Hand-over note after the customer visit

The buyer is a brand that sells joke gifts through its own web shop. They want an infrared remote control toy rat with its handset, 100,000 sets a year. It must pass for a live black rat in poor light and hold up in close-up listing photos. The eyes should glow while it runs, and the mouth should open by hand and stay where it is put.

The customer hides it and drives it from across the room, up to 8 m away. Two commands are enough: run straight ahead, at 0.45 m/s or more, and turn on the spot inside a 300 mm circle to get away from a wall. One turning direction will do. It must run straight without trimming. Three sets in one room must not answer each other's handsets.

It runs indoors on smooth, linty floors. Nothing but the wheels may catch on joints and door strips up to 2 mm high.

Power is from AAA cells (IEC LR03, up to 10.5 x 44.5 mm) that the customer adds: 3 V in the rat, for 1.5 hours of running. Cells put in backwards, or a rat held still while it drives, must not kill it.

Sets go out by post, and most of the buyer's returns are breakages and dead toys. The packaging allows 240 x 85 x 75 mm for the rat and 110 x 75 x 35 mm for the handset. Together they may weigh 250 g with cells. Both must survive a 0.85 m drop, and 50 N from a hand on the rat's back or a thumb on the handset's controls.

EN 71-1 and EN IEC 62115 apply, including their rules on closing battery compartments.

A rechargeable set may follow. Its charging lead should stow in the same handset, away from the circuit.

**Design reasoning**

## What the floor and the post ask for

I take the rat as 120 g with cells, so 1.2 N. The hardest rolling case is a 2 mm strip. A 24 mm wheel climbing it has its contact √(12² − 10²) = 6.6 mm ahead of the axle. Even with the whole weight on the driven wheels, that is 1.2 N × 6.6 mm = 8 mN m. The 0.85 m drop is 0.12 kg × 9.81 × 0.85 m = 1.0 J.

## Running straight and turning on the spot

| Option | Result |
|---|---|
| One motor per rear wheel | Brushed motors can differ by 10 % in speed. On a 42 mm track that is a circle of 42/0.1 = 420 mm radius. It also adds 17 g. |
| One motor, steered front wheel | At 30° of steer and a 61.5 mm wheelbase, the turn's centre lies 107 mm to the side. The nose then sweeps a circle of about 330 mm, over the limit. |
| One motor, one-way clutch on one wheel | Turns at half the rate about a wheel that nothing holds. |
| One motor, swinging gear | Straight by gearing, and turns by reversing the motor. Chosen. |

The last stage's 18-tooth pinion, the sun, drives the right wheel through a fixed idler, so that wheel reverses with the motor. The left wheel is driven through a 10-tooth gear on a swinging arm. Running forward, this gear meshes with the left wheel gear directly. When the motor reverses, the arm goes over by 49° to a further idler. That adds one reversal, so the left wheel still runs forward while the right one backs, and the rat spins to its right.

## Getting the arm across

The sun's friction must carry the arm over. A spring presses it on the sun's end face with 0.4 N. At a mean radius of 3.25 mm and friction of 0.1, that gives 0.13 N mm. The spring's own end, rubbing at 1.2 mm radius, takes back up to 0.05. Arm and gear weigh under 0.3 g, which needs at most 0.003 N × 7.15 mm = 0.02 N mm. The 0.06 left rests on a guessed friction; to be tested. Once the teeth catch, tooth force draws the arm to its stop.

Half way, the swing gear's centre is 10.7 mm from the wheel gear's, and the tips need 10.65 mm. As drawn it clears both gears by 0.06 mm, but its bore lets it shift 0.075 mm and the wheel gear's bearing gives 0.1 mm, so the gap must be widened. The three gears that swing into mesh have rounded tips, so that they cannot land flat on flat.

## Speed, torque and current

A 130-size 3 V motor gives 0.7 mN m at 9,000 rpm. Stages of 8:28, 8:30 and 18:28 reduce it 20.4:1.

- Speed: 9,000/20.4 × π × 0.024 m / 60 = 0.55 m/s.
- Wheel torque, shared: 0.7 × 20.4 × 0.7 efficiency = 10 mN m, against the 8 needed.
- Stalled: 2.5 × 20.4 × 0.7 = 36 mN m. If one wheel takes it all, its gear sees 36/7 = 5 N at the teeth.

The wheel gears' sleeves run in the gear case and carry the load. The 2 mm axle keeps them in line and holds the wheels on.

The motor draws about 0.4 A running and 1.1 A stalled. A 0.5 A resettable fuse trips for sure only at about 1.0 A, which worn cells won't give, so the controller must also cut a stalled motor. A reverse guard is to cover cells put in backwards. None of these is in the model yet.

The eyes' LEDs need about 2 V, and fed straight from the cells they would fade as these near it. A small step-up converter on the control board gives them 3.3 V. For their 9 mA, at 80 % efficiency, it draws 9 × 3.3/(0.8 × 2) = 19 mA from cells worn to 2 V.

## Fitting cells, motor and castor under the skin

Lengthwise, the cells need a 52.5 mm bay where 30 mm is free between castor and gearbox. The nose would move from 128 to 150 mm ahead of the axle and use up the whole 300 mm circle. So the two cells lie across the belly, with the motor above and behind them.

A front skid would catch on strips, and a fixed front wheel would scrub sideways in the spin. A 12 mm castor with 4.5 mm of trail does neither. Its steel stem carries the nose on a 1 mm point under a post of the shell, which keeps the swivel friction low.

## A skin that looks alive and leaves its mould

The shell is 1.6 mm thick. Fur strokes up to 0.22 mm deep get shallower on steep flanks, so that they draw. A crossed rib stops 0.3 mm above the gear case and passes a push on the back to it. The tail is soft, because a stiff curl would snap in the post. The jaw turns between two O-rings squeezed by a fifth, which hold it where it is set. A step in the palate meets its heel and stops it at 13°. At 20° the chin would be only 0.8 mm up and catch on strips. It lies about 15 mm ahead of the pin, so the earlier stop lifts it by 15 × sin 7° = 1.8 mm, to 2.6 mm. The price is a smaller gape, which shows less in the photos.

## Handset

Three cells give 4.5 V. Worn to 0.9 V each, they still give 2.7 V for lamps that need about 2 V; two cells would give 1.8 V. Each button presses a silicone dome whose carbon pill bridges contacts on the board. A three-place slider picks the band. Two emitters are pulsed at 38 kHz. A hatch on the right side closes a walled pocket for the later charging lead.

Both battery covers have captive screws: the thread is driven through a 1 mm web and cannot fall back out.

## Materials and processes at 100,000 sets

| Pieces | Material | Process and what it asks |
|---|---|---|
| Shells, chassis, gear case, doors, buttons, sliders, side hatch, motor cap, jaw, paws, ears, rear wheels | ABS | Injection moulded; draft, even walls |
| Gears, castor fork | Acetal | Injection moulded; gate scars clear of the running faces |
| Swing arm, castor wheel | PA6 | Injection moulded |
| Tail, tyres | TPE | Injection moulded; the tyre strips off a bead |
| Eye lenses | PC, tinted | Injection moulded |
| Domes | Silicone | Compression moulded over the pill |
| Axle, castor stem | Steel C10C | Cold headed, nickel plated |
| Contact plates | Steel DC01 | Stamped, nickel plated |
| Cell springs; drag spring | Spring steel; stainless 304 | Coiled |
| Boards | FR4 | Etched, reflowed |

Bought: motor, capacitor, switches, infrared receiver, LEDs, step-up converter, pins, O-rings, carbon pills and screws.

## Wires, assembly and service

Wires are 28 AWG and soldered. Those to the eyes and receiver are held in two combs under the roof, and are long enough for the shell to lie beside the chassis.

1. Motor, pins, spring, arm, gears, left wheel and axle go into the left gear case. The right half closes it, and the right wheel is pressed on last.
2. Castor, jaw, paws and contacts go on the chassis, then gearbox and board.
3. The tail is laid in, the shell lowered over its collar, and four screws driven from below.
4. The handset is built into its front shell and closed with four screws.

The customer needs to open only the battery covers.

## Check against the brief

| Target | Verdict |
|---|---|
| Rat 240 x 85 x 75 mm | Met: 210 x 74 (over the hind paws) x 63 |
| Handset 110 x 75 x 35 mm | Met: 95 x 67 x 31 over cover and buttons |
| 250 g | Estimated 200 g; to be weighed |
| 0.45 m/s | 0.55 m/s calculated at 3 V, but under 0.45 below about 2.6 V at that load; the ratio is to be settled on worn cells |
| 300 mm circle | 256 mm calculated (2 × 128); tyre slip to be tested |
| Straight running | Both wheels geared alike, but tyres 0.1 mm apart in diameter bend the path to 42 × 24/0.1 mm = 10 m radius; a tyre tolerance must be set, then tested |
| 3 V, 1.5 h | 3 V met. With 0.02 A for the eyes, 0.42 A × 1.5 h = 0.63 Ah, about what an AAA cell gives at that current, so no margin; to be tested, with a thriftier motor if it falls short |
| 8 m reach | To be tested; weakest from the front, where the rat relies on light reflected by the room |
| Three sets in one room | Open: the handset has three bands, but nothing sets the rat's; it needs a switch or pairing, then a test |
| 2 mm strips | Clearance met: 2.7 mm under the gear case, and 2.6 mm under the chin with the mouth wide open. From rest the castor needs a push of √(6² − 4²)/4 = 1.1 times its load; tyre grip to be tested, and the castor enlarged if it sticks |
| Linty floors | Castor and wheel hubs are open to hair; to be tested, and shielded if it winds in |
| Reversed cells, held rat | Guard, fuse and stall cut-off to be added, then tested |
| Drop, 50 N | To be tested. 50 N over the castor puts 64 MPa on the ABS above the stem's 1 mm point; ABS yields at about 40 MPa, so the point must be wider |
| EN 71-1, EN IEC 62115 | Covers need a tool and keep their screws; the rest to be tested |
| Live look, photos | To be judged on a moulded sample, in poor light and close up |
| Glowing eyes, mouth that stays | Eyes provided, and fed by a step-up converter so that they don't fade as the cells near 2 V; its current counts in the 1.5 h test. The jaw's hold is to be tested |
| Room for a charging lead | A walled pocket is provided behind the hatch; the lead's fit is to be tested |

design.py (build123d, millimetres) builds the pieces and their assembly, and ends with product, the parts list, where each made piece names the folder of its shop programs. Its other words: bodies: what moves as one, the first standing still; joins: how the copies of a body hold; joints: a tree, each at 0 in the pose drawn; stops: copies that meet at the end of a range; couples: gears, screws, belts and cables; followers: pushed along until they touch; rolls: how it runs on the floor; springs: their two ends; cables: drawn only; order: each copy with the way it comes from, and how far; show: about six seconds of the product at work; along: threaded on before the wire is fixed; limbs: a latch, tab or flap that bends as part of its piece; yearly: how many are made in a year; spec: the ratings, loads, sizes and flows of such a product; drives: what moves each axis; tolerances: datums, sizes and fits that matter, by piece. Part 1 of 3:

FILE: design.py
"""Infrared remote control toy rat with its handset. One motor drives both rear wheels; run backward, it throws a swinging gear over and the rat spins."""

import math
import random
from bisect import bisect
from functools import cache
from itertools import accumulate
from itertools import product as product_of

from build123d import *


# ---- Common to the mouldings
WALL = 1.6
INNER_WALL = 1.4  # bays, wells and gear case
DRAFT = 1
BORE_DRAFT = 0.6
PLAY = 0.2
SCREW_D, SCREW_PITCH, SCREW_L, SCREW_HEAD, SCREW_HEAD_H = 2.2, 0.8, 6.5, 4.2, 1.8  # ISO 7049 ST2.2 tapping screw
PILOT, CLEAR_HOLE, BOSS = 1.7, 2.6, 4.4
CAPTIVE_L, CAPTIVE_NECK = 9.5, (1.5, 5.2)  # the battery covers' screws are threaded at the tip only (EN IEC 62115); neck: across, long
CAPTIVE_HOLE, CAPTIVE_WEB = 1.7, 1  # the thread is driven through this web of the cover, and can't fall back
TOWER_BORE, TOWER_D = 5, 7.4  # screw wells, at their closed end
SPIGOT = 0.8  # how far a boss enters its mate
RING_BORE, RING_CORD, RING_GAP = 2, 1, 0.8  # O-rings, squeezed a fifth on its pin, keep the jaw where it is set
SHUT_OFF = 3  # lean of a window where the mould's halves meet

# ---- Body: the nose tip is at x = 0 and the tail points to +x
# Arches that fan from snout to rump: x of the feet, half width there, x and z of the crest, fullness (2 is an ellipse)
ARCHES = [(17, 12.5, -1.2, -3, 1.9), (18, 12.8, -0.6, 9, 1.9), (19, 13.2, 0, 19, 1.9), (20, 13.6, 4, 24.5, 2), (21.5, 14.2, 10.5, 29.5, 2.2),
          (23.5, 15, 17.5, 33.5, 2.3), (27, 16.4, 25, 40.5, 2.3), (32, 18.4, 32, 47, 2.3), (42, 22.5, 43, 51, 2.4), (52, 25.5, 52, 51, 2.4),
          (62, 27.5, 62, 51, 2.3), (72, 30, 73, 54, 2.25), (85, 32, 85, 59.5, 2.05), (100, 33, 100, 63, 2), (109, 32.5, 115, 61.5, 2.1),
          (114, 32, 132, 57, 2.3), (116, 31.5, 144, 49.5, 2.1), (117, 31.5, 153, 37, 1.9), (118, 31.5, 158, 22, 1.8), (119, 31.5, 159.5, 9, 1.8),
          (120, 31.5, 160.5, -3, 1.8)]
ARCH_FEET_Z = -4
SKIN_LEAN = 0.035  # draft of the flanks
SWELLS = [(40, 22, 15, 13, 1), (74, 13, 11, 19, 2), (125.5, 21, 15, 19, 3.6)]  # cheek, shoulder, haunch: x, z, half length, height, rise
SWELL_TRAIL = 1.9  # how much longer they are behind than in front
RIM = [(-4, 18), (0, 17.5), (3.5, 16), (7, 12.2), (12, 10.8), (19, 11), (25, 12.8), (31, 14.2), (42, 12.5), (53, 11), (65, 9), (75, 7), (85, 6.4),
       (95, 6.5), (103, 8.5), (112, 9.6), (125, 8.7), (138, 10.5), (150, 10.5), (165, 10)]  # the shell's lower edge: x, z
FUR_TRIES, FUR_SPACING = 16000, 1.2  # a stroke is laid wherever a try finds room
FUR_LENGTH, FUR_WIDTH, FUR_DEPTH = (5, 11), 0.8, 0.22
FUR_FADE, FUR_SHALLOWEST = 1.1, 0.06  # on steep flanks a stroke's upper side widens and it grows shallower, so that it leaves the mould
GATE_AT = (100, 0, 63)  # the skin is left smooth where the mould feeds it
EYE_AT, EYE_LOOKS = (33.3, -13.9, 33.6), (-0.4, -0.83, 0.39)
EYE_D, EYE_PROUD, EYE_FLANGE, EYE_SEAT, EYE_BACK, EYE_SOCKET = 5.2, 1.8, 8.2, 2.1, 3.3, 8
EYE_PAD, EYE_LAND = (11, 1.8), 0.3  # the lens's flange is glued on a pad that runs out into the wall: radius, rise
EAR_AT, EAR_AXIS, EAR_FACES = (51.5, -15.5, 41.8), (-0.09, -0.64, 0.76), (-0.84, -1, 0)
EAR_ROWS = [(-5, 6.1, 4.3), (4, 7, 4.9), (12, 7.6, 5.3), (20, 8, 5.5)]  # height, half width, half depth
EAR_HOLLOW = [(1.8, 2.4, 1.4), (2.6, 4, 2.6), (5, 5.4, 3.4), (12, 6.2, 3.9), (20, 6.6, 4.1)]
EAR_LIP = [(-7, -0.5), (0, 11.5), (7, 17.1)]  # the slanted mouth: depth, height
EAR_STROKES, EAR_STROKE = 13, (0.7, 0.12)  # hair on the ear's back: width, depth
EAR_PEG = (3.2, 2.8)  # square: side, length
SENSOR_AT, SENSOR_LOOKS, SENSOR_SEAT = (157.2, 0, 25.5), (0.97, 0, 0.25), 2.1  # above the tail root
SENSOR_FLARE, SENSOR_LAND = 9.4, 0.6  # the hole opens wide, so that the lens sees 65 degrees each way
WIRE_COMBS, COMB, COMB_SLOT = [(47, 42), (139, 44)], (1.2, 8), (1.8, 3.4)  # x and z of the forks that hold the shell's wires; thick, wide; slot: wide, deep
SENSOR_BODY, SENSOR_LENS, SENSOR_LEGS = (6, 7, 4), (5, 1.6, 2.7), (1.2, 4)  # lens: across, high, from the body's end; legs: out, back
TAIL_Z, TAIL_NECK = 15.4, 7.4
TAIL = [(161, TAIL_Z, 3.7), (172.5, 15.5, 3.5), (183, 17, 3.3), (191.5, 20, 3.1), (198.5, 24.5, 3), (204, 32, 2.9), (206.7, 40, 2.8), (206, 46.5, 2.6),
        (203, 51.2, 2.5), (198.5, 53.2, 2.4), (193, 52.6, 2.3), (187.7, 49.4, 2.3), (184, 44.4, 2.2), (182.8, 38.3, 2.2), (184, 33, 2.1),
        (187, 29.7, 2), (190.4, 29.5, 2), (192.8, 30.6, 1.9)]  # x, z, radius
TAIL_FLUTES, TAIL_FLUTE_DEPTH = 10, 0.3  # the tail's hair as even flutes
COLLAR_X, COLLAR = 152.5, (3, 13, 9.6)  # thickness, width, height
TONGUE_X = TAIL[0][0] - WALL

# ---- Jaw and paws
JAW_PIVOT, JAW_OPENS = (35.2, 17.4), 13  # wide open, its heel meets the palate's step and its chin clears a 2 mm strip
JAW_PLAN = [(43.5, 17), (35, 15.5), (27, 13), (20.5, 10.3), (16, 6), (14.3, 0)]  # x, half width
JAW_Z, JAW_TOP = 6.5, 11.3
JAW_TONGUE = (4.4, 5.4)  # along, across
JAW_FORK = JAW_TONGUE[1] + 2 * RING_GAP - 0.1
TEETH = [(16.8, 1.6, 2.4), (21.5, 9.2, 1.6), (25.5, 11, 2), (29.5, 12.4, 3.15), (34, 13.9, 1.8)]  # x, y, height
JAW_PIN_L, JAW_BORE = 12, 2.2
PAW_Z = 2.8
PAW_SOLE = [(-30, 0), (-1, 0), (2.5, 0.6), (5, 1.6), (6.6, 2.8), (12, 2.8)]  # the heel is raked: x, z
FORE_PAW = dict(at=(63, 22.3), splay=10, length=15.5, toes=[(-3.9, -2.2), (-1.3, -0.2), (1.4, 0), (4, -2)])  # toes: across, how far short of the longest
HIND_PAW = dict(at=(118, 29.6), splay=8, length=15.5, toes=[(-3.9, -1.2), (-1.3, 0), (1.4, -0.3), (4, -2.6)])
PAW_POST, PAW_POST_FLAT, PAW_SOCKET, PAW_SOCKET_Z = 3.4, 1.2, 6, 9.6
PAW_POST_TOP = PAW_SOCKET_Z - PAW_Z - 0.1

# ---- Chassis
BELLY_Z = 6.5
FLOOR = [(-4, 17), (4, 17), (14, 14.5), (42, 14.5), (44, 13.35), (46.9, 13.35), (55, BELLY_Z), (134, BELLY_Z), (148, 8.8), (165, 8.8)]  # underside: x, z; the step at 13.35 stops the jaw
TOWERS, TOWER_Z = [(72, 23.4), (72, -23.4), (145, 11.5), (145, -11.5)], 18
AXLE_X, WHEEL_D, WHEEL_W, TRACK = 128, 24, 7, 42
AXLE_Z, WHEEL_FACE = WHEEL_D / 2, (TRACK - WHEEL_W) / 2
WHEEL_ROOM = (WHEEL_FACE - 0.7, WHEEL_FACE + WHEEL_W + 1.2)
RIM_D, BEAD, TYRE_STRETCH = 19, 0.7, 0.4
AXLE_D, AXLE_HEAD, AXLE_TIP = 2, (3.6, 1), (1.6, 3.1)  # the tip is knurled to 1.8, and passes every 2.1 bore; across, length in the right wheel
CASTOR_X, TRAIL, CASTOR_D, CASTOR_W, CASTOR_WEB, CASTOR_PIN_L = 62, 4.5, 12, 5, 1.6, 10
WELL_HALF, WELL_TIP, WELL_Z = 10.9, 47.8, (3.5, 17.2)
STEM_D, STEM_TOP, STEM_POINT, STEM_POST = 2.4, 28.6, 1, 3.2  # the steel stem carries the nose on its point, under a post of the shell
STEM_FOOT, STEM_HEAD, STEM_FLOAT = (2, 3.5), (4, 0.8), 0.5  # the foot is knurled to 2.2, and passes the socket; across, long
FORK_CROWN, FORK_TOP, FORK_BOSS, FORK_COLLAR_Z, SOCKET_TOP = 12, 14.4, 5, WELL_Z[1] - STEM_FLOAT, 26.4
SWITCH_AT, POWER_KNOB = (67.6, -16), (4, 3.4, 3)  # knob: along, across, below the belly; its ribs stand past the castor's skirt
BELLY_HOLES, BELLY_HOLE = [(104.5, -19), (104.5, 19)], 1.5
BAY_X = 88.3

# ---- Cells: IEC LR03 (AAA), 10.5 x 44.5 at most
CELL_D, CELL_L, CELL_PITCH = 10.3, 44.3, 11
CELL_Z, BAY_DEPTH = 7, 12.4  # from the door's outer face
SPRING_D, SPRING_WIRE, SPRING_COILS, SPRING_FITTED, SPRING_FREE = 5.5, 0.5, 3, 3.6, 6.5
CONTACT_T, CONTACT_W, CONTACT_H, TAG = 0.4, 9, 10.5, (3.4, 4.2, 1.2)  # tag: width, length, hole
PIP, BARB = (3, 0.6), 0.3  # the pip meets the cell's cap between the slot's lips, and centres the spring; the barbs bite the slot
CONTACT_X = (CELL_L + SPRING_FITTED + PIP[1]) / 2
DOOR_T, DOOR_PLAY = 1.5, 0.15
DOOR_TAB, DOOR_TABS_Y = (5, 1.8, 1.1), (-17, 17)  # width, reach, thickness
RAT_DOOR = dict(x0=-12.9, x1=12.1, half=25.4, screw=13.6, ear=5.6)
DOOR_RING, DOOR_NOTCH = 1.2, (-10, 6, 2, 2.2)  # under the rat's door screw; for a nail: y, long, wide, deep
HANDSET_DOOR = dict(x0=-25.4, x1=25.4, half=18.3, screw=31.2, ear=6.4)
HOOK, HOOKS_X, DOOR_SLIDES, DOOR_CUP = (2.8, 1.1, 1.1), (-13, 15), 3.2, 1.8  # the sliding cover's hooks: length, reach, thickness
DOOR_SEAT = DOOR_CUP - INNER_WALL
DOOR_TUBE, DOOR_TUBE_END = 4.4, DOOR_SEAT + CAPTIVE_NECK[1] + 0.1  # the undone thread lies in this tube, which also stops the cover's slide

# ---- Gearbox. Its frame: origin on the axle, x rearward, y up, z to the rat's left
MODULE, PRESSURE_ANGLE, BACKLASH, PINION_SHIFT = 0.5, 20, 0.05, 0.3
TIP_ROUND = (0.04, 0.05)  # teeth that swing into mesh have no flat land, but a round from under to over the usual tip
PINION_TEETH, FIRST_TEETH, SECOND_TEETH, SUN_TEETH = 8, 28, 30, 18  # the sun is the second cluster's pinion
IDLER_TEETH, SWING_TEETH, SPIN_TEETH, FINAL_TEETH = 20, 10, 28, 28
RATIO = FIRST_TEETH / PINION_TEETH * SECOND_TEETH / PINION_TEETH * FINAL_TEETH / SUN_TEETH
SUN_ANGLE = 110
MOTOR_AT = (-22.6, 19.3)
MOTOR_D, MOTOR_FLATS, MOTOR_L, MOTOR_BOSS, MOTOR_SHAFT_L, MOTOR_TAG_X = 20.1, 15.1, 25, 6.1, 9, 6.6  # size 130 can motor
MOTOR_FACE = -5.5
REAR_BOSS, SIDE_TAGS = 10, (11, 5)  # the mount also takes the FA-130 pattern: its larger rear boss, and tags at one flat (wide, long)
PINION_HUB, PINION_FIT = (4.8, 3.2), 0.06  # the plain hub alone is tight on the shaft
PINION_LIMITS = (-0.035, 0.03)  # the hub's bore is gauged: under, over
MOTOR_TORQUE, MOTOR_STALL, MOTOR_RPM, GEAR_YIELD = 0.0007, 0.0025, 9000, 0.7  # N m running, and stalled on two AAA cells
CASE_PLAN = [(10.1, -9.3, 9), (10.1, 19.5, 8), (-8, 30.3, 8), (-36, 30.3, 7), (-36, 8.4, 7), (-23.2, 8.4, 1), (-23.2, -9.3, 10)]  # x, y, corner radius
CASE_HALF = 16.5
CASE_SCREWS, CASE_BOSS = [(11, 9.2), (0.8, 26.2), (-23.5, 6.4)], 6.8  # a driver reaches all three past the wheel
REAR_FOOT, SIDE_FOOT, LEFT_FEET = (15.6, -3.6), (-18.5, -20.4), [(-7, 12.5), (7, 12.5)]  # x, z of the screws that hold it down: one behind the axle, one ahead of the right wheel, two by the left wheel
CASE_FEET, FOOT_Y, FOOT_T, FOOT_HALF = [REAR_FOOT, SIDE_FOOT, *LEFT_FEET], 2.5, 2.1, 3
CAP_SCREWS = [(-11.9, 4.8), (9.4, -8.6)]  # from the motor's axis
PIN_D, PIN_END, LONG_PIN, SHORT_PIN = 1.5, -15.6, 20, 10
FIRST_PLANE, SECOND_PLANE, RIGHT_PLANE, LEFT_PLANE, ARM_PLANE = (-13.9, -11.6), (-11.2, -8.9), (-8.5, -6.2), (-5.2, -2.6), (-1.8, -0.2)
STUB_D, THRUST_D, ARM_DISC, ARM_RING = 2.2, 3.5, 8.4, (5.6, 7.4, 0.1)  # the ring rubs on the sun: inside, outside, height
DRAG_D, DRAG_WIRE, DRAG_COILS, DRAG_FITTED, DRAG_FREE = 2.6, 0.2, 4, 2.2, 3.8  # presses the arm on the sun with 0.4 N
SWING_COLLAR, SWING_NOSE, GATE_ROOM = (3.2, 0.3), 1.4, 0.4  # only the hub meets the arm, so the gate's scar runs free
SLEEVE_D, SLEEVE_FLATS, JOURNAL_L, KEY_L = 5, 4.2, 2.5, 3
LEFT_HUB_END, RIGHT_HUB_END = LEFT_PLANE[0] - 0.3, LEFT_PLANE[0] - 0.3 - PLAY
AXLE_END = WHEEL_FACE + KEY_L + AXLE_TIP[1]
PINION_PLANE, SWING_PLANE = (MOTOR_FACE - MOTOR_SHAFT_L, FIRST_PLANE[1] + 0.8), (LEFT_PLANE[0], ARM_PLANE[0] - PLAY)

# ---- Control board. Its frame: origin under its middle
BOARD_T = 1.6
BOARD_AT = (76.5, 0, 23.5)
BOARD_PLAN = [(-15.8, -20), (14.6, -20), (14.6, 20), (-15.8, 20), (-15.8, 5.5), (-9.8, 5.5), (-9.8, -5.5), (-15.8, -5.5)]
BOARD_HOLES = [(BAY_X - BOARD_AT[0], y) for y in (-13, 13)]
WIRE_HOLE = 0.9
EYE_CONVERTER, EYE_CONVERTER_AT = (2.5, 2, 1), (-4, 0)  # feeds the eyes; size, place on the board
WIRE_PADS = {"cells": [(3.5, 17.6), (6, 17.6)], "motor": [(3.5, -17.6), (6, -17.6)], "sensor": [(12.2, 2.5), (12.2, 5), (12.2, 7.5)],
             "left eye": [(-13.4, -7.8), (-13.4, -10.3)], "right eye": [(-13.4, 10.3), (-13.4, 7.8)]}
POWER_SWITCH = dict(size=(12.7, 6.9, 8), lever=(4, 3, 4), run=4, pins=(-4.7, 0, 4.7), pin=1.2, hole=1.6, legs=())

# ---- Handset. Its frame: origin in the seam's plane, x right, y up, z out of the face
HANDSET_PLAN = [(0, 34.4), (9, 33.3), (17, 30.6), (25, 26.4), (33, 20.3), (39.5, 12.5), (44, 3), (46.7, -7), (46.6, -16), (44, -23.5), (37, -29.3),
                (29, -32.5), (22, -30.3), (15.5, -25), (7, -21.8), (-2, -21.1), (-10, -21.8), (-17.5, -25), (-23, -30), (-30, -32.5), (-38, -29.5),
                (-44.5, -23), (-48, -15), (-47.4, -6), (-45.6, 3), (-42.5, 12), (-36.5, 19.8), (-28.5, 25.7), (-19, 30.6), (-9.5, 33.6)]
HANDSET_WALL, FACE_Z, BACK_Z, HANDSET_LEAN = 1.9, 13, -14, 9
FRONT_ROWS = [(0, 0), (3, 0.15), (6, 0.5), (8.6, 1.2), (10.7, 2.3), (12.2, 3.8), (FACE_Z, 5.6)]  # z, how far inside the outline
FRONT_ROOM = [(-1, 1.85), (3, 2.05), (6, 2.45), (8, 3), (9.5, 3.8), (10.5, 4.8), (FACE_Z - HANDSET_WALL, 6)]
BACK_ROUND, LIP = 2.4, (1, 1.2)  # lip: how far inside, height
HANDSET_SCREWS, HANDSET_TOWER_Z = [(-17.5, 24.6), (17.5, 24.6), (-30.5, -22.5), (28.5, -22.5)], -2
HANDSET_BAY_Y, NAIL_Y, NAIL_TAB, NAIL_RECESS = 2, -10.5, (30.5, 4.4), (26.8, 34, 6.4, 0.7)  # tab: end, width; recess: from, to, width, depth
BUTTON_PLANS = {"forward": [(-23.8, 19), (-14.6, 16), (-13.2, 13.6), (-11, 3.8), (-16.5, -9), (-31, -8.6), (-32.2, -5), (-31, 5.5), (-30.6, 15)],
                "turn": [(17, 18.3), (26.8, 15.6), (30.2, 5.2), (29, -5.5), (22.4, -8.8), (15.4, -10.3), (10.5, -8.8), (7.3, 7.8), (11.6, 16)]}
BUTTON_AT = {"forward": (-22, 4.5), "turn": (19, 4.5)}
BUTTON_TOP, BUTTON_BEVEL, BUTTON_FLANGE, BUTTON_TRAVEL, BUTTON_LEGS = 15, 1.2, 1.1, 1.3, 7
BUTTON_FLANGE_Z = FACE_Z - HANDSET_WALL - 1.2
DOME_D, DOME_H, DOME_PEGS, DOME_PEG = 11.6, 5, 4.9, 1.4
DOME_GAP, DOME_PRELOAD, PILL = 0.8, 0.3, (4, 0.5)  # drawn free: the pill lands 0.8 before the button does, and 0.4 if that is pressed at its edge
PANEL = [(-9.4, -1.5), (6.1, -1.5), (10.2, -13.5), (-13.5, -13.5)]
LAMPS, EMITTERS, EMITTER_Y, EMITTER_LEGS_Y = [(-6, 26.9), (6, 26.9)], (-4.8, 4.8), 29.2, 23.7
LED_D, LED_FLANGE, LED_H, LED_PITCH = 3, 3.8, 5.2, 2.54
BAND_AT, BAND_KNOB = (0, 19.8), 5
BAND_SWITCH = dict(size=(10.6, 4.4, 4.5), lever=(2, 1.5, 4), run=4, pins=(-3, -1, 1, 3), pin=0.6, hole=0.9, legs=(-5.1, 5.1), leg_hole=1.5)
CRACKS = [[(31, 1.5), (38, 2), (40.5, 4.5)], [(22.5, 19.5), (25, 22.5)], [(16.5, 23), (16.8, 26.5)], [(-34.5, 16.5), (-32, 15.8)], [(-24.5, 23.5), (-23.5, 21.5)],
          [(23, -14.5), (31.5, -22.5)], [(-26, -15.5), (-29.5, -20), (-28.3, -23.5)]]
SHOULDER_CRACKS = [(44.5, 6), (18, 30.5), (-26, 27)]  # where three more run down over the shoulder
DIMPLE_TRIES, SHOULDER_DIMPLES, DIMPLE_DEPTH, DIMPLE = 4000, 230, 0.45, (2.6, 1.3)
HATCH_END, HATCH_Z, HATCH_OPENS = -19, -9, 50
HATCH_POST, HATCH_FACES, HATCH_INSET, HATCH_PIN, HATCH_HUB, HATCH_LUG = (40.2, 1.9), 20.5, 3.9, 2, 4.8, (5.2, 2.4)
HATCH_REST, HATCH_NOTCH = (43, -14), (2, -5)  # where a rib takes its free end; room for a nail: wide, down to
HATCH_STOP = [(-2.8, 0), (-8, 0), (-8, -2.4), (-5, -2.4), (-2.8, -1.3)]  # the buttress that its lug meets, from the lug's side
POCKET, POCKET_WALL = [(40, -6), (33.6, -8.5), (33.6, -22.2), (46, -22.2)], 1.3  # walls the room behind the hatch off from the circuit
CATCH_AT, CATCH_T, CATCH_H, CATCH_BARB = (35.7, -17.9), 1, 5, 0.7  # the hatch's springy finger: under its barb, thickness, height, barb
CATCH_RIDGE, CATCH_BITE = 1.3, 0.55  # the barb snaps behind a ridge of the pocket, with about 4 N
HANDSET_BOARD_Z = 2
HANDSET_BOARD_PLAN = [(-29, -4.3), (-14, -4.3), (-14, -11), (12, -11), (12, -4.3), (26.5, -4.3), (26.5, 9), (21.5, 9), (21.5, 13.8), (12, 13.8), (12, 29.5),
                      (-12, 29.5), (-12, 13.8), (-29, 13.8)]
HANDSET_BOARD_HOLES = [(-1.5, -7.5), (-6.5, 12.5)]
HANDSET_PADS = [(-11.5, -8.5), (9.5, 15)]  # plus, minus
HANDSET_AT, HANDSET_YAW = (137.5, 214), -33

SUBTRACT, INTERSECT = Mode.SUBTRACT, Mode.INTERSECT
ON_BASE = (Align.CENTER, Align.CENTER, Align.MIN)


# ---- Features that many pieces share

def tan(degrees):
    return math.tan(math.radians(degrees))


def post(d, z0, z1, mode=Mode.ADD, draft=BORE_DRAFT):
    """A round boss or hole that is d across at z0 and narrows toward z1."""
    end = d - 2 * abs(z1 - z0) * tan(draft)
    lower, upper = (d, end) if z1 > z0 else (end, d)
    with Locations((0, 0, min(z0, z1))):
        if draft:
            Cone(lower / 2, upper / 2, abs(z1 - z0), align=ON_BASE, mode=mode)
        else:
            Cylinder(d / 2, abs(z1 - z0), align=ON_BASE, mode=mode)


def bore(d, z0, z1, lead=0.0):
    """A straight hole from z0 to z1, with a lead-in at z0."""
    post(d, z0, z1, SUBTRACT, 0)
    if lead:
        post(d + 2 * lead, z0, z0 + math.copysign(lead, z1 - z0), SUBTRACT, 45)


def socket(d, z0, z1):
    """A deep cored hole that opens at z0 with a lead-in, and narrows to d at z1."""
    mouth = d + 2 * abs(z1 - z0) * tan(BORE_DRAFT)
    post(mouth, z0, z1, SUBTRACT)
    post(mouth + 0.5, z0, z0 + math.copysign(0.3, z1 - z0), SUBTRACT, 45)


def pilot(z0, z1):
    """The hole for a tapping screw that enters at z0."""
    socket(PILOT + 0.06 - 2 * abs(z1 - z0) * tan(BORE_DRAFT), z0, z1)


def prism(outline, z0, z1, draft=0.0):
    """An outline drawn from z0 to z1, narrowing by the draft."""
    face = outline.faces()[0]
    if not draft:
        return Solid.extrude(face.moved(Location((0, 0, z0))), (0, 0, z1 - z0))
    solid = Solid.extrude_taper(face if face.normal_at().Z > 0 else -face, (0, 0, abs(z1 - z0)), draft)
    return (solid if z1 > z0 else solid.mirror(Plane.XY)).moved(Location((0, 0, z0)))


def block(x0, x1, y0, y1, z0, z1):
    return Solid.make_box(x1 - x0, y1 - y0, z1 - z0, Plane((x0, y0, z0)))


def oblong(x0, x1, y0, y1, radius=0.0):
    with BuildSketch() as sketch:
        with Locations(((x0 + x1) / 2, (y0 + y1) / 2)):
            RectangleRounded(x1 - x0, y1 - y0, radius) if radius else Rectangle(x1 - x0, y1 - y0)
    return sketch.sketch


def rib(a, b, width, z0, z1):
    """A round-ended wall from a to b, narrowing from z0 to z1."""
    with BuildSketch() as outline:
        with Locations(Location((Vector(*a) + Vector(*b)) / 2, bearing(a, b))):
            SlotCenterToCenter(math.dist(a, b), width)
    return prism(outline.sketch, z0, z1, 0.5)


def polygon(corners, radius=0.0, grow=0.0):
    """A polygon with rounded corners, its sides moved out by grow. A corner may carry its own radius."""
    points = [Vector(*c[:2]) for c in corners]
    hand = math.copysign(1, sum(a.cross(b).Z for a, b in zip(points, points[1:] + points[:1])))
    moved, radii = [], []
    for k, corner in enumerate(corners):
        before, after = (points[k] - points[k - 1]).normalized(), (points[(k + 1) % len(points)] - points[k]).normalized()
        out = (before + after).cross(Vector(0, 0, hand))
        moved.append(points[k] + out * (grow / (1 + before.dot(after))))
        given = corner[2] if len(corner) > 2 else radius
        radii.append(given and max(given + grow * math.copysign(1, before.cross(after).Z * hand), 0.3))
    with BuildSketch() as sketch:
        Polygon(*(moved if hand > 0 else moved[::-1]), align=None)
        for point, r in zip(moved, radii):
            if r:
                fillet(sketch.vertices().sort_by_distance(point)[0], r)
    return sketch.sketch


def tapered(corners, z0, z1, draft, radius=0.0, grow=0.0):
    """An uneven polygon lofted from z0 to z1, narrowing by the draft."""
    rings = [polygon(corners, radius, g).wire().moved(Location((0, 0, z))) for z, g in ((z0, grow), (z1, grow - abs(z1 - z0) * tan(draft)))]
    return Solid.make_loft(rings, ruled=True)


def turned(profile, mode=Mode.ADD):
    """A section (radius, z) revolved about z."""
    add(Solid.revolve(Face(Wire.make_polygon([(r, 0, z) for r, z in profile])), 360, Axis.Z), mode=mode)


def curve(rows, run):
    """A smooth line through rows of numbers at the stations run, which never overshoots them."""
    steps = [b - a for a, b in zip(run, run[1:])]
    rates = [[(v - u) / h for u, v in zip(a, b)] for a, b, h in zip(rows, rows[1:], steps)]
    slopes = [rates[0], *([2 * p * q / (p + q) if p * q > 0 else 0 for p, q in zip(a, b)] for a, b in zip(rates, rates[1:])), rates[-1]]

    def at(s):
        k = min(max(bisect(run, s) - 1, 0), len(steps) - 1)
        h = steps[k]
        t = (s - run[k]) / h
        return [(1 + 2 * t) * (1 - t) ** 2 * a + t * (1 - t) ** 2 * h * p + t * t * (3 - 2 * t) * b + t * t * (t - 1) * h * q
                for a, b, p, q in zip(rows[k], rows[k + 1], slopes[k], slopes[k + 1])]
    return at


def side_cut(line, lift=0.0, smooth=False, reach=70):
    """All that lies under a line (x, z), right across the rat."""
    points = [Vector(x, -reach, z + lift) for x, z in line]
    top = [Edge.make_spline(points)] if smooth else Wire.make_polygon(points, close=False).edges()
    first, last = points[0], points[-1]
    rest = Wire.make_polygon([last, last + (reach, 0, 0), (last.X + reach, -reach, -reach), (first.X - reach, -reach, -reach), first - (reach, 0, 0), first], close=False)
    return Solid.extrude(Face(Wire([*top, *rest.edges()])), (0, 2 * reach, 0))


# ---- The rat's skin

CREST = [0, *accumulate(math.dist(a[2:4], b[2:4]) for a, b in zip(ARCHES, ARCHES[1:]))]
arch = curve(ARCHES, CREST)
rim_height = curve([(z,) for _, z in RIM], [x for x, _ in RIM])


def skin(along, around):
    """The point that lies along mm down the crest line and around degrees up its arch from the left."""
    foot_x, half, crest_x, crest_z, fullness = arch(along)
    c, s = math.cos(math.radians(around)), math.sin(math.radians(around))
    reach = (abs(c) ** fullness + abs(s) ** fullness) ** (-1 / fullness)
    x, z, y = foot_x + (crest_x - foot_x) * reach * s, ARCH_FEET_Z + (crest_z - ARCH_FEET_Z) * reach * s, half * reach * abs(c) * (1 - SKIN_LEAN * reach * s)
    for at_x, at_z, length, height, rise in SWELLS:  # each runs down to the rim, so that the shell leaves its mould
        behind = max(x - at_x, 0) / length / SWELL_TRAIL
        inside = min(max((1.1 - math.hypot(min(x - at_x, 0) / length + behind, max(z - at_z, 0) / height)) / (0.65 + 0.25 * min(behind, 1)), 0), 1)
        y += rise * inside ** 2 * (3 - 2 * inside)
    return Vector(x, -math.copysign(y, c), z)


def skin_normal(along, around):
    return (skin(along + 1, around) - skin(along - 1, around)).cross(skin(along, around + 1.5) - skin(along, around - 1.5)).normalized()


@cache
def hide(depth=0.0):
    """The solid under the skin, or under a surface so far inside it."""
    arches, points = 52, 33
    stations = [(CREST[-1] * i / (arches - 1), [2 + 176 * j / (points - 1) for j in range(points)]) for i in range(arches)]
    wires = [Wire([Edge.make_spline([skin(s, a) - skin_normal(s, a) * depth for a in turns], parameters=list(range(points)))]) for s, turns in stations]
    parts = block(-20, 180, -50, 50, 2, 80).split(Shell.make_loft(wires).faces()[0], keep=Keep.ALL)
    return min(parts, key=lambda part: part.volume)


def seat(at, axis, side=-1, toward=(0, 0, 1)):
    """The frame of a fitting on the left side (-1), or its twin on the right (1): z along its axis, y toward a given way."""
    at, axis, toward = (Vector(v[0], -side * v[1], v[2]) for v in (at, axis, toward))
    return Plane(at, x_dir=toward.cross(axis), z_dir=axis).location


def eye_seat(side):
    return seat(EYE_AT, EYE_LOOKS, side)


def ear_seat(side):
    return seat(EAR_AT, EAR_AXIS, side, tuple(-Vector(EAR_FACES)))


def peg_seat(side):
    return seat(EAR_AT, EAR_AXIS, side)


SENSOR_SEAT_AT = seat(SENSOR_AT, SENSOR_LOOKS)


def oval(half_width, half_depth, z=0.0):
    return Wire.make_ellipse(half_width, half_depth, Plane.XY.offset(z))


def gouge(ring, keel, top):
    """A pointed V-cut: its three corners lie just over the skin, and its keel under it."""
    return Solid(Shell([Face(Wire.make_polygon([end, ring[k], ring[k - 1]])) for end in (keel, top) for k in range(3)]))


def drafted_stroke(path, normal, lift):
    """The ring and keel of the deepest stroke along the path whose three sides all draw upward."""
    root, tip = path[0], path[-1]
    upward = normal.cross(tip - root).normalized()
    upward *= math.copysign(1, upward.Z)
    for hundredths in range(round(100 * FUR_DEPTH), round(100 * FUR_SHALLOWEST) - 1, -2):
        depth = hundredths / 100
        spread, base = 1 + lift / depth, root + normal * (lift + 0.1)
        for upper, deepest in product_of((FUR_WIDTH / 2, FUR_WIDTH, FUR_FADE), (1, 2, 3, 4)):
            lower = max(FUR_WIDTH - upper, FUR_DEPTH)
            ring, keel = [tip + normal * lift, base + upward * upper * spread, base - upward * lower * spread], path[deepest] - normal * depth
            sides = [(ring[k] - keel).cross(ring[k - 1] - keel).normalized() for k in range(3)]
            if all(side.Z * math.copysign(1, side.dot(ring[k - 2] - keel)) > tan(DRAFT) for k, side in enumerate(sides)):
                return ring, keel
    return None


@cache
def fur():
    """Gouges for the hair strokes of the left side: they lie from nose to tail, and sweep down over flank and legs."""
    coat, chance, laid, gouges = hide().faces().sort_by(SortBy.AREA)[-1], random.Random(7), [], []
    bare = [(Vector(EYE_AT), 6.2), (Vector(EAR_AT), 7.5), (Vector(SENSOR_AT), SENSOR_FLARE / 2 + 2), (Vector(TAIL[0][0], 0, TAIL_Z), 7.5), (Vector(GATE_AT), 2)]
    for tries in range(FUR_TRIES):
        u, v = chance.uniform(0.03, 0.5), chance.uniform(0.03, 0.97)
        middle, normal = coat.position_at(u, v), coat.normal_at(u, v)
        along, up = (100 * (coat.position_at(*step) - middle).length for step in ((u, v + 0.01), (u + 0.01, v)))
        on_leg = any(math.hypot((middle.X - x - 3) / length, (middle.Z - z + 5) / height) < 0.8 for x, z, length, height, _ in SWELLS[1:])
        droop = chance.gauss(0.8 if on_leg else -0.12 if middle.X < EAR_AT[0] - 8 else 0.25, 0.07) * min(7 * (0.5 - u), 1)
        length = FUR_LENGTH[1] - (FUR_LENGTH[1] - FUR_LENGTH[0]) * tries / FUR_TRIES  # long strokes first, short ones between them
        path = [coat.position_at(u - t * length * math.sin(droop) / up, v + t * length * math.cos(droop) / along) for t in (k / 6 - 0.5 for k in range(7))]
        line = [tuple(p) for p in path]
        if any(math.dist(line[3], other[3]) < FUR_LENGTH[1] and min(math.dist(p, q) for p in line[1:6] for q in other[1:6]) < FUR_SPACING for other in laid):
            continue
        if any(p.Z < rim_height(p.X)[0] + 1.3 or p.Y > -0.9 or any((p - at).length < r for at, r in bare) for p in path):
            continue
        root, tip = path[0], path[-1]
        bulges = [(p - root - (tip - root) * (k / 6)).dot(normal) for k, p in enumerate(path)]
        if max(bulges) < 0.2 + 0.25 * normal.Z and min(bulges) > -0.1 and abs((tip - root).length - length) < 1:  # no stroke cuts too deep
            stroke = drafted_stroke(path, normal, max(bulges) + 0.04)
            if stroke and all(corner.Y < -0.1 for corner in stroke[0]):  # none crosses the spine
                laid.append(line)
                gouges.append(gouge(*stroke, sum(stroke[0], Vector()) / 3 + normal))
    return gouges


# ---- Gear train

def shift_of(teeth):
    return PINION_SHIFT * (teeth <= SWING_TEETH)


def mesh(teeth, mate):
    """Centre distance; the backlash comes off the teeth."""
    return MODULE * ((teeth + mate) / 2 + shift_of(teeth) + shift_of(mate))


def polar(centre, reach, degrees):
    return centre[0] + reach * math.cos(math.radians(degrees)), centre[1] + reach * math.sin(math.radians(degrees))


def bearing(a, b):
    return math.degrees(math.atan2(b[1] - a[1], b[0] - a[0]))


def between(a, to_a, b, to_b, hand):
    """The centre at given distances from a and b, left (1) or right (-1) of the line from a to b."""
    span = math.dist(a, b)
    return polar(a, to_a, bearing(a, b) + hand * math.degrees(math.acos((to_a ** 2 + span ** 2 - to_b ** 2) / (2 * to_a * span))))


def in_step(centre, teeth, mate_centre, mate_teeth, mate_turn):
    """The turn of a gear at which its teeth fall between those of its mate."""
    line = bearing(mate_centre, centre)
    return line + 180 - 180 / teeth + (line - mate_turn) * mate_teeth / teeth


# At either end of its swing the swing gear stands in line between the sun and the gear that it drives. Half way it is clear of both
AXLE = (0, 0)
ARM_L = mesh(SUN_TEETH, SWING_TEETH)
SUN = polar(AXLE, ARM_L + mesh(SWING_TEETH, FINAL_TEETH), SUN_ANGLE)
FIRST = between(SUN, mesh(PINION_TEETH, SECOND_TEETH), MOTOR_AT, mesh(PINION_TEETH, FIRST_TEETH), 1)
FIXED_IDLER = between(AXLE, mesh(IDLER_TEETH, FINAL_TEETH), SUN, mesh(SUN_TEETH, IDLER_TEETH), -1)
SPIN_IDLER = between(AXLE, mesh(SPIN_TEETH, FINAL_TEETH), SUN, ARM_L + mesh(SWING_TEETH, SPIN_TEETH), 1)
ARM_ANGLE = bearing(SUN, AXLE)
SWING = round(ARM_ANGLE - bearing(SUN, SPIN_IDLER))
SWING_IDLER, SWUNG_OVER = polar(SUN, ARM_L, ARM_ANGLE), polar(SUN, ARM_L, ARM_ANGLE - SWING)


def gear_turns(sun):
    turn = {"sun": sun, "first": in_step(FIRST, PINION_TEETH, SUN, SECOND_TEETH, sun), "fixed": in_step(FIXED_IDLER, IDLER_TEETH, SUN, SUN_TEETH, sun),
            "swing": in_step(SWING_IDLER, SWING_TEETH, SUN, SUN_TEETH, sun)}
    turn["motor"] = in_step(MOTOR_AT, PINION_TEETH, FIRST, FIRST_TEETH, turn["first"])
    turn["right"] = in_step(AXLE, FINAL_TEETH, FIXED_IDLER, IDLER_TEETH, turn["fixed"])
    turn["left"] = in_step(AXLE, FINAL_TEETH, SWING_IDLER, SWING_TEETH, turn["swing"])
    turn["spin"] = in_step(SPIN_IDLER, SPIN_TEETH, AXLE, FINAL_TEETH, turn["left"])
    return turn


# The train stands so that the swing gear, thrown over, drops into the spin idler's teeth
OUT_OF_STEP = in_step(SPIN_IDLER, SPIN_TEETH, SWUNG_OVER, SWING_TEETH, gear_turns(0)["swing"] - SWING) - gear_turns(0)["spin"]
TURN = gear_turns(-OUT_OF_STEP * SPIN_TEETH / SUN_TEETH / 2 % (180 / SUN_TEETH))


def teeth(count, z0, z1, rounded=False):
    """Involute spur teeth, the first on +x."""
    shift, (under, over) = shift_of(count), TIP_ROUND if rounded else (0, 0)
    pitch, alpha = MODULE * count / 2, math.radians(PRESSURE_ANGLE)
    base, root, tip = pitch * math.cos(alpha), pitch - MODULE * (1.25 - shift) - over, pitch + MODULE * (1 + shift / 3) - under
    involute = lambda angle: math.tan(angle) - angle
    at_pitch = (MODULE * (math.pi / 2 + 2 * shift * math.tan(alpha)) - BACKLASH) / (2 * pitch)
    half = lambda r: math.degrees(at_pitch + involute(alpha) - involute(math.acos(base / max(r, base))))
    flank = [base, base + 0.45 * (tip - base), tip]
    edges = []
    for k in range(count):
        spot = lambda r, hand, k=k: polar(AXLE, r, 360 * k / count + hand * half(r))
        for hand in (-1, 1):
            edges += [Edge.make_line(spot(root, hand), spot(base, hand)), Edge.make_three_point_arc(*(spot(r, hand) for r in flank))]
        land = Edge.make_three_point_arc(spot(tip, -1), spot(tip + under + over, 0), spot(tip, 1)) if rounded else Edge.make_line(spot(tip, -1), spot(tip, 1))
        edges += [land, Edge.make_line(spot(root, 1), spot(root, -1, k + 1))]
    add(prism(Face(Wire(edges)), z0, z1))


def can_outline(grow):
    """The section of the 130 motor."""
    with BuildSketch() as outline:
        Circle(MOTOR_D / 2 + grow)
        Rectangle(2 * MOTOR_D, MOTOR_FLATS + 2 * grow, mode=INTERSECT)
    return outline.sketch


# ---- Battery bays. Their frame: the door's outer face is z = 0, z runs inward, the cells lie along x

def cell_rows(count):
    return [(k - (count - 1) / 2) * CELL_PITCH for k in range(count)]


def contact_places(count):
    """(end, y, cells that it touches): the first cell's plus end is at -x, and the others alternate."""
    rows = cell_rows(count)
    return [(-1, rows[0], 1), *(((-1) ** k, (rows[k] + rows[k + 1]) / 2, 2) for k in range(count - 1)), (-(-1) ** count, rows[-1], 1)]


def bay_body(count):
    end, half = CONTACT_X + CONTACT_T + INNER_WALL + PLAY, count * CELL_PITCH / 2 + INNER_WALL + PLAY
    return prism(oblong(-end, end, -half, half, 1.5), 0.5, BAY_DEPTH + INNER_WALL, BORE_DRAFT)


def bay_room(count):
    """The room for the cells, with a slot for each contact behind two lips."""
    lip, half = 0.9, count * CELL_PITCH / 2 + PLAY
    with BuildPart() as room:
        add(prism(oblong(lip - CONTACT_X, CONTACT_X - lip, -half, half, 0.5), 0, BAY_DEPTH, BORE_DRAFT))
        for end, y, cells in contact_places(count):
            width, x = CONTACT_W + (cells - 1) * CELL_PITCH, end * (CONTACT_X + CONTACT_T / 2)
            add(prism(oblong(x - 0.36, x + 0.36, y - width / 2 - 0.2, y + width / 2 + 0.2), 0, BAY_DEPTH, BORE_DRAFT))
            add(prism(oblong(*sorted((x, x - end * 3)), y - width / 2 + 0.8, y + width / 2 - 0.8), 0, BAY_DEPTH, BORE_DRAFT))
            if cells == 1:
                add(block(*sorted((x + end * 0.23, x - end * 0.97)), y - TAG[0] / 2 - PLAY, y + TAG[0] / 2 + PLAY, 1, BAY_DEPTH + 2 * INNER_WALL))
    return room.part


def door_outline(door, grow=0.0):
    with BuildSketch() as outline:
        add(oblong(door["x0"] - grow, door["x1"] + grow, -door["half"] - grow, door["half"] + grow, 1.2 + grow))
        with Locations((door["screw"] - 3, 0)):
            SlotCenterToCenter(6, door["ear"] + 2 * grow)
    return outline.sketch


def nail_notch(grow=0.0):
    """It reaches under the edge of the rat's door."""
    y, length, width, _ = DOOR_NOTCH
    return oblong(RAT_DOOR["x1"] - 1.5, RAT_DOOR["x1"] + width + grow, y - length / 2 - grow, y + length / 2 + grow, 0.8)


def door_frame():
    """The ledge that the rat's door lies on, with the boss for its screw."""
    with BuildPart() as frame:
        add(prism(door_outline(RAT_DOOR, 1.2), 0.5, DOOR_T + INNER_WALL))
        add(prism(nail_notch(1.2), 0.5, DOOR_NOTCH[3] + 1.2))
        with Locations((RAT_DOOR["screw"], 0)):
            post(BOSS + 0.2, DOOR_T, CAPTIVE_L - DOOR_RING)
    return frame.part


def tab_windows(start=-DOOR_PLAY, end=2.2, floor=0.0):
    (width, _, thick), edge = DOOR_TAB, RAT_DOOR["x0"]
    return [block(edge + start, edge + end, y - width / 2 - PLAY, y + width / 2 + PLAY, floor, WALL + thick + 0.7) for y in DOOR_TABS_Y]


def door_room():
    """The recess for the rat's door, the windows for its tabs, the notch for a nail and the pilot for its screw."""
    with BuildPart() as room:
        add([prism(door_outline(RAT_DOOR, DOOR_PLAY), -1, DOOR_T), *tab_windows(), *tab_windows(-DOOR_TAB[1] - 0.5, 0, WALL)])
        add(prism(nail_notch(), -1, DOOR_NOTCH[3], DRAFT))
        with Locations((RAT_DOOR["screw"], 0)):
            post(CLEAR_HOLE + 0.1, 0, CAPTIVE_NECK[1] + 0.1 - DOOR_RING)
            post(PILOT + 0.14, 0, CAPTIVE_L - DOOR_RING + 0.5)
    return room.part


def screw_tower(z_face, z_top):
    """Adds the tower over a screw well that opens at z_face."""
    post(TOWER_D + 2 * (z_top - z_face) * tan(BORE_DRAFT), z_face + 0.5, z_top + SPIGOT)


def screw_well(z_face, z_top):
    """The well, the screw's hole and the recess that locates the mating boss."""
    well, seat_z, recess = TOWER_BORE / 2, z_top - INNER_WALL, BOSS / 2 + 0.15
    with BuildPart() as room:
        turned([(0, z_face - 1), (well + (seat_z - z_face + 1) * tan(BORE_DRAFT), z_face - 1), (well, seat_z), (CLEAR_HOLE / 2, seat_z), (CLEAR_HOLE / 2, z_top),
                (recess, z_top), (recess, z_top + SPIGOT - 0.3), (recess + 0.3, z_top + SPIGOT), (0, z_top + SPIGOT)])
    return room.part


RAT_DOOR_AT = Location((BAY_X, 0, BELLY_Z))
RAT_BAY_AT = RAT_DOOR_AT * Rot(0, 0, -90)
HANDSET_BAY_AT = Location((0, HANDSET_BAY_Y, BACK_Z))
GEARBOX = Location((AXLE_X, 0, AXLE_Z), (90, 0, 0))


# ---- The rat's outside

def sensor_hole(length):
    lens = (SENSOR_SEAT_AT * Pos(0, 0, -SENSOR_SEAT)).position
    return Solid.make_cylinder(SENSOR_LENS[0] / 2 + 0.1, length, Plane(lens - (1.5, 0, 0), z_dir=(1, 0, 0)))


def shell_holes():
    """The holes for eyes, ears and sensor."""
    with BuildPart() as flare:
        throat, mouth, land = SENSOR_LENS[0] / 2 - 0.3, SENSOR_FLARE / 2, SENSOR_LAND - SENSOR_SEAT - 0.3
        turned([(0, land), (throat, land), (mouth, 0), (mouth + 0.4, 0.3), (mouth + 0.4, 2), (0, 2)])
    with BuildPart() as eye:
        hole, land = EYE_D / 2 + 0.05, EYE_LAND - EYE_SEAT
        turned([(0, -3.5), (hole, -3.5), (hole, land), (EYE_SOCKET / 2, 0), (EYE_SOCKET / 2 + 1.5, 1.5), (0, 1.5)])
    half = EAR_PEG[0] / 2 + 0.05
    return [*(eye.part.moved(eye_seat(side)) for side in (-1, 1)), *(block(-half, half, -half, half, -3.5, 3).moved(peg_seat(side)) for side in (-1, 1)), sensor_hole(7),
            flare.part.moved(SENSOR_SEAT_AT)]


def tail_notch():
    with BuildPart() as notch:
        with BuildSketch(Plane.YZ.offset(COLLAR_X)):
            with Locations((0, TAIL_Z)):
                Circle(TAIL_NECK / 2)
                Polygon((-TAIL_NECK / 2, 0), (-TAIL_NECK / 2 - 0.6, -10), (TAIL_NECK / 2 + 0.6, -10), (TAIL_NECK / 2, 0), align=None)
        extrude(amount=12)
    return notch.part


def eye_pad():
    with BuildPart() as pad:
        radius, rise = EYE_PAD
        turned([(0, -EYE_SEAT), (EYE_FLANGE / 2 + 0.3, -EYE_SEAT), (radius, rise - EYE_SEAT), (radius, 3), (0, 3)])
    return pad.part


def wire_comb(x, z):
    """A fork under the roof. The wires are pressed into its slot and fixed there with hot melt."""
    (thick, wide), (slot, deep) = COMB, COMB_SLOT
    fork = prism(oblong(x - thick / 2 - 0.1, x + thick / 2 + 0.1, -wide / 2, wide / 2), z + 12, z, 0.5)
    return fork - prism(oblong(x - thick, x + thick, -slot / 2 - 0.05, slot / 2 + 0.05), z - 1, z + deep, DRAFT)


@cache
def bare_shell():
    with BuildPart() as room:
        add(hide(WALL))
        for x, y in TOWERS:
            with Locations((x, y)):
                post(BOSS + 2 * 30 * tan(BORE_DRAFT), TOWER_Z + 30, TOWER_Z, SUBTRACT)
            add(prism(oblong(x - 0.65, x + 0.65, *sorted((y, y * 1.8))), TOWER_Z + 25, TOWER_Z + 2, 0.5), mode=SUBTRACT)  # a rib ties each boss to the flank
        x, z = AXLE_X + CASE_SCREWS[1][0], AXLE_Z + CASE_SCREWS[1][1] + CASE_BOSS / 2 + 0.3
        for along, across in ((3, 0.65), (0.65, 3)):  # a crossed rib hands a push on the back to the gear case and the wheels
            add(prism(oblong(x - along, x + along, -across, across), z + 19, z, 0.5), mode=SUBTRACT)
        add(block(-9, 9, -9, 9, -SENSOR_SEAT, 3).moved(SENSOR_SEAT_AT), mode=SUBTRACT)  # flat seat for the receiver
        add([*(eye_pad().moved(eye_seat(side)) for side in (-1, 1)), *(wire_comb(*at) for at in WIRE_COMBS)], mode=SUBTRACT)
        with Locations((CASTOR_X, 0)):
            post(STEM_POST + 2 * 25 * tan(BORE_DRAFT), STEM_TOP + 25, STEM_TOP, SUBTRACT)
    with BuildPart() as shell:
        add(hide())
        add(side_cut(RIM, smooth=True), mode=SUBTRACT)
        add(room.part, mode=SUBTRACT)
        with Locations(*TOWERS):
            pilot(TOWER_Z, TOWER_Z + 10)
        add([tail_notch(), *shell_holes()], mode=SUBTRACT)
    return shell.part


def joined_halves(*halves):
    """One solid from a left and a right half that meet at y = 0."""
    faces = ShapeList(face for half in halves for face in half.faces())
    return Solid(Shell(faces - faces.filter_by(Plane.XZ).filter_by_position(Axis.Y, -0.01, 0.01)))


def make_body_shell():
    with BuildPart() as left:
        add(bare_shell())
        split(bisect_by=Plane.XZ)
        add(fur(), mode=SUBTRACT)
    with BuildPart() as shell:
        add(joined_halves(left.part, left.part.mirror(Plane.XZ)))
    return shell.part


def ear_mouth(lift=0.0):
    """All that lies above the ear's slanted mouth."""
    with BuildPart() as above:
        with BuildSketch(Plane.YZ):
            with BuildLine():
                lip = ThreePointArc(*((y, z + lift) for y, z in EAR_LIP))
                Polyline(lip @ 1, (30, (lip @ 1).Y), (30, 50), (-30, 50), (-30, (lip @ 0).Y), lip @ 0)
            make_face()
        extrude(amount=30, both=True)
    return above.part


def ear_strokes():
    """Hair on the back of the ear; each stroke fades toward the root, more gently than the ear narrows."""
    section, (width, depth) = curve([row[1:] for row in EAR_ROWS], [row[0] for row in EAR_ROWS]), EAR_STROKE
    for k in range(EAR_STROKES):
        c, s = polar(AXLE, 1, 180 * (k + 0.5) / EAR_STROKES)
        on_ear = lambda z: Vector(section(z)[0] * c, section(z)[1] * s, z)
        out, high = Vector(c * EAR_ROWS[2][2], s * EAR_ROWS[2][1]).normalized(), EAR_LIP[1][1] - 1.5 + 4 * s - k % 2 * 1.5
        across = out.cross(Vector(0, 0, 1)) * width
        ring = [on_ear(high - 8) + out * 0.08, on_ear(high) + out * depth + across, on_ear(high) + out * depth - across]
        yield gouge(ring, on_ear(high - 1.2) - out * depth, on_ear(high - 2) + out)

@cache
def make_left_ear():
    with BuildPart() as ear:
        add(Solid.make_loft([oval(a, b, z) for z, a, b in EAR_ROWS]))
        add(Solid.make_loft([oval(a, b, z) for z, a, b in EAR_HOLLOW]), mode=SUBTRACT)
        add(ear_mouth(), mode=SUBTRACT)
        fillet(ear.faces().filter_by(GeomType.CYLINDER).edges(), 0.5)
        add(list(ear_strokes()), mode=SUBTRACT)
        add(hide(-0.04).moved(ear_seat(-1).inverse()), mode=SUBTRACT)  # its root lies on the head
        half = EAR_PEG[0] / 2
        add(block(-half, half, -half, half, -EAR_PEG[1], 1).moved(ear_seat(-1).inverse() * peg_seat(-1)))
    return ear.part


def make_right_ear():
    with BuildPart() as ear:
        add(make_left_ear())
        mirror(about=Plane.YZ, mode=Mode.REPLACE)
    return ear.part


def make_eye_lens():
    back = -EYE_BACK
    with BuildPart() as lens:
        post(EYE_FLANGE, back, -EYE_SEAT, draft=0)
        post(EYE_D, -EYE_SEAT, EYE_PROUD - EYE_D / 2, draft=0)
        with Locations((0, 0, EYE_PROUD - EYE_D / 2)):
            Sphere(EYE_D / 2, arc_size1=0, align=ON_BASE)
        bore(LED_D + 0.1, back, EYE_PROUD - EYE_D / 2 + 0.2, 0.2)
        with Locations((0, 0, EYE_PROUD - EYE_D / 2 + 0.2)):
            Sphere(LED_D / 2 + 0.05, arc_size1=0, align=ON_BASE, mode=SUBTRACT)
    return lens.part


def make_tail():
    spine = Edge.make_spline([(x, 0, z) for x, z, _ in TAIL])
    run = [0, *accumulate(math.dist(a[:2], b[:2]) for a, b in zip(TAIL, TAIL[1:]))]
    radius = curve([row[2:] for row in TAIL], run)

    def ring(share):
        frame, r, count = Plane(spine @ share, x_dir=(0, 1, 0), z_dir=spine % share), radius(share * run[-1])[0], 2 * TAIL_FLUTES
        spots = [polar(AXLE, r - TAIL_FLUTE_DEPTH * r / TAIL[0][2] * (k % 2), 90 + 360 * k / count) for k in range(count)]
        return Wire([Edge.make_spline([frame.from_local_coords(p) for p in spots], periodic=True)])

    with BuildPart() as tail:
        add(Solid.make_loft([ring(k / 40) for k in range(41)]))
        with Locations(Plane(spine @ 1, z_dir=(0, 1, 0))):
            Sphere(TAIL[-1][2] + 0.1)
        with Locations(Plane((0, 0, TAIL_Z), z_dir=(1, 0, 0))):
            post(TAIL_NECK, COLLAR_X, TAIL[0][0] - 1, draft=0)
            post(TAIL_NECK + 1.2, TAIL[0][0] - 1, TAIL[0][0] + 1.5, draft=9)
        with Locations((COLLAR_X, 0, TAIL_Z)):
            Box(*COLLAR)
    return tail.part


def jaw_ring(z, inside):
    points = [Vector(x, y) for x, y in [*JAW_PLAN, *((x, -y) for x, y in JAW_PLAN[-2::-1])]]
    line = Edge.make_spline(points)
    spots = [line @ (k / 14) + (line % (k / 14)).rotate(Axis.Z, 90) * inside + (0, 0, z) for k in range(15)]
    for k in (0, -1):
        spots[k].X = JAW_PLAN[0][0] - min(inside, 0.4 * inside + 0.8)
    return Wire([Edge.make_spline(spots, parameters=list(range(15))), Edge.make_line(spots[-1], spots[0])])


def make_jaw():
    x, z = JAW_PIVOT
    with BuildPart() as jaw:
        add(Solid.make_loft([jaw_ring(JAW_Z + up, inside) for up, inside in ((0, 2.4), (0.7, 1.3), (2.2, 0.45), (JAW_TOP - JAW_Z, 0))]))
        add(Solid.make_loft([jaw_ring(JAW_Z + up, inside) for up, inside in ((INNER_WALL, 3.6), (2.4, 2.8), (JAW_TOP - JAW_Z + 1, 2.3))]), mode=SUBTRACT)
        for at_x, at_y, height in TEETH:
            with Locations((at_x - (at_y < 3) * 1.3, at_y), (at_x - (at_y < 3) * 1.3, -at_y)):
                turned([(0, JAW_TOP - 0.5), (0.9, JAW_TOP - 0.5), (0.8, JAW_TOP + height - 0.8), (0.45, JAW_TOP + height), (0, JAW_TOP + height)])
        with BuildSketch(Plane.XZ) as section:
            with Locations(JAW_PIVOT):
                Circle(JAW_TONGUE[0] / 2)
                Polygon((-JAW_TONGUE[0] / 2, 0), (-JAW_TONGUE[0] / 2 - 0.15, JAW_Z + 1 - z), (JAW_TONGUE[0] / 2 + 0.15, JAW_Z + 1 - z), (JAW_TONGUE[0] / 2, 0), align=None)
        tongue = extrude(amount=JAW_TONGUE[1], both=True, mode=Mode.PRIVATE)
        add(tongue & prism(oblong(x - 5, x + 5, -JAW_TONGUE[1] / 2 - 0.1, JAW_TONGUE[1] / 2 + 0.1), JAW_Z, z + 4, BORE_DRAFT))
        with Locations(Plane((x, 0, z), z_dir=(0, 1, 0))):
            bore(JAW_BORE, -JAW_TONGUE[1], JAW_TONGUE[1])
    return jaw.part


def arch_wire(x, half, height):
    return Wire([Edge.make_spline([(x, -half, 0), (x, -0.72 * half, 0.68 * height), (x, 0, height), (x, 0.72 * half, 0.68 * height), (x, half, 0)]),
                 Edge.make_line((x, half, 0), (x, -half, 0))])


def paw(length, toes, **_):
    """The toes point to -x from the post; the sole is z = 0 and is hollow."""
    ankle, knuckles = BELLY_Z - PAW_Z, 8 - length
    with BuildPart() as foot:
        instep = [(6.4, 2, 6.4), (5.4, 2.6, 7), (3, 3.2, 7), (0, 3.6, 6.3), (knuckles / 3, 4.1, 5.3), (2 * knuckles / 3, 4.6, 4.2), (knuckles, 5, 3.1), (knuckles - 2, 4.6, 2)]
        add(Solid.make_loft([arch_wire(*row) for row in instep]))
        for across, short in toes:
            tip, root = Vector(-length - short, across * 1.2, 0), Vector(knuckles + 3, across * 0.7, 0)
            reach = (tip - root).length
            rows = [(0, 1.2, 3), (0.2, 1.35, 3.5), (0.4, 1.35, 3.3), (0.6, 1.4, 3.1), (0.8, 1.15, 2.3), (1, 0.4, 0.9)]
            toe = Solid.make_loft([arch_wire(share * reach, half, height) for share, half, height in rows])
            add(toe.moved(Location(root, bearing(tuple(root), tuple(tip)))))
        add([block(-10, 10, -10, 10, ankle, 2 * ankle), side_cut(PAW_SOLE[1:])], mode=SUBTRACT)
        hollow = [(2.6, 1.1, 1.6), (1.6, 1.7, 2.1), (0, 2.1, 2.3), (knuckles / 3, 2.5, 2.3), (2 * knuckles / 3, 3, 2.1), (knuckles + 0.8, 3.3, 1.6)]
        add(Solid.make_loft([arch_wire(x, half, height + 0.3) for x, half, height in hollow]).moved(Location((0, 0, -0.3))), mode=SUBTRACT)
        add(prism(paw_post(0), ankle, PAW_POST_TOP))
    return foot.part


def paw_post(grow):
    with BuildSketch() as outline:
        Circle(PAW_POST / 2 + grow)
        with Locations((PAW_POST_FLAT + grow + PAW_POST / 2, 0)):
            Rectangle(PAW_POST, 2 * PAW_POST, mode=SUBTRACT)
    return outline.sketch


def paw_place(foot, side):
    return Location((foot["at"][0], side * foot["at"][1], PAW_Z), -side * foot["splay"])


def make_fore_paw():
    return paw(**FORE_PAW)


def make_hind_paw():
    return paw(**HIND_PAW)


# ---- Chassis and castor

def well_outline(grow):
    rear, shoulder = CASTOR_X + WELL_HALF, CASTOR_X - 5.2
    return polygon([(rear, -WELL_HALF, 1), (rear, WELL_HALF, 1), (shoulder, WELL_HALF, 8), (WELL_TIP, 0, 1.5), (shoulder, -WELL_HALF, 8)], grow=grow)


def axle_hump(radius, y0, y1):
    return Solid.make_cylinder(radius, y1 - y0, Plane((AXLE_X, y0, AXLE_Z), z_dir=(0, 1, 0)))


def floor_top(x):
    return next(z0 + (z1 - z0) * (x - x0) / (x1 - x0) for (x0, z0), (x1, z1) in zip(FLOOR, FLOOR[1:]) if x0 <= x <= x1) + WALL
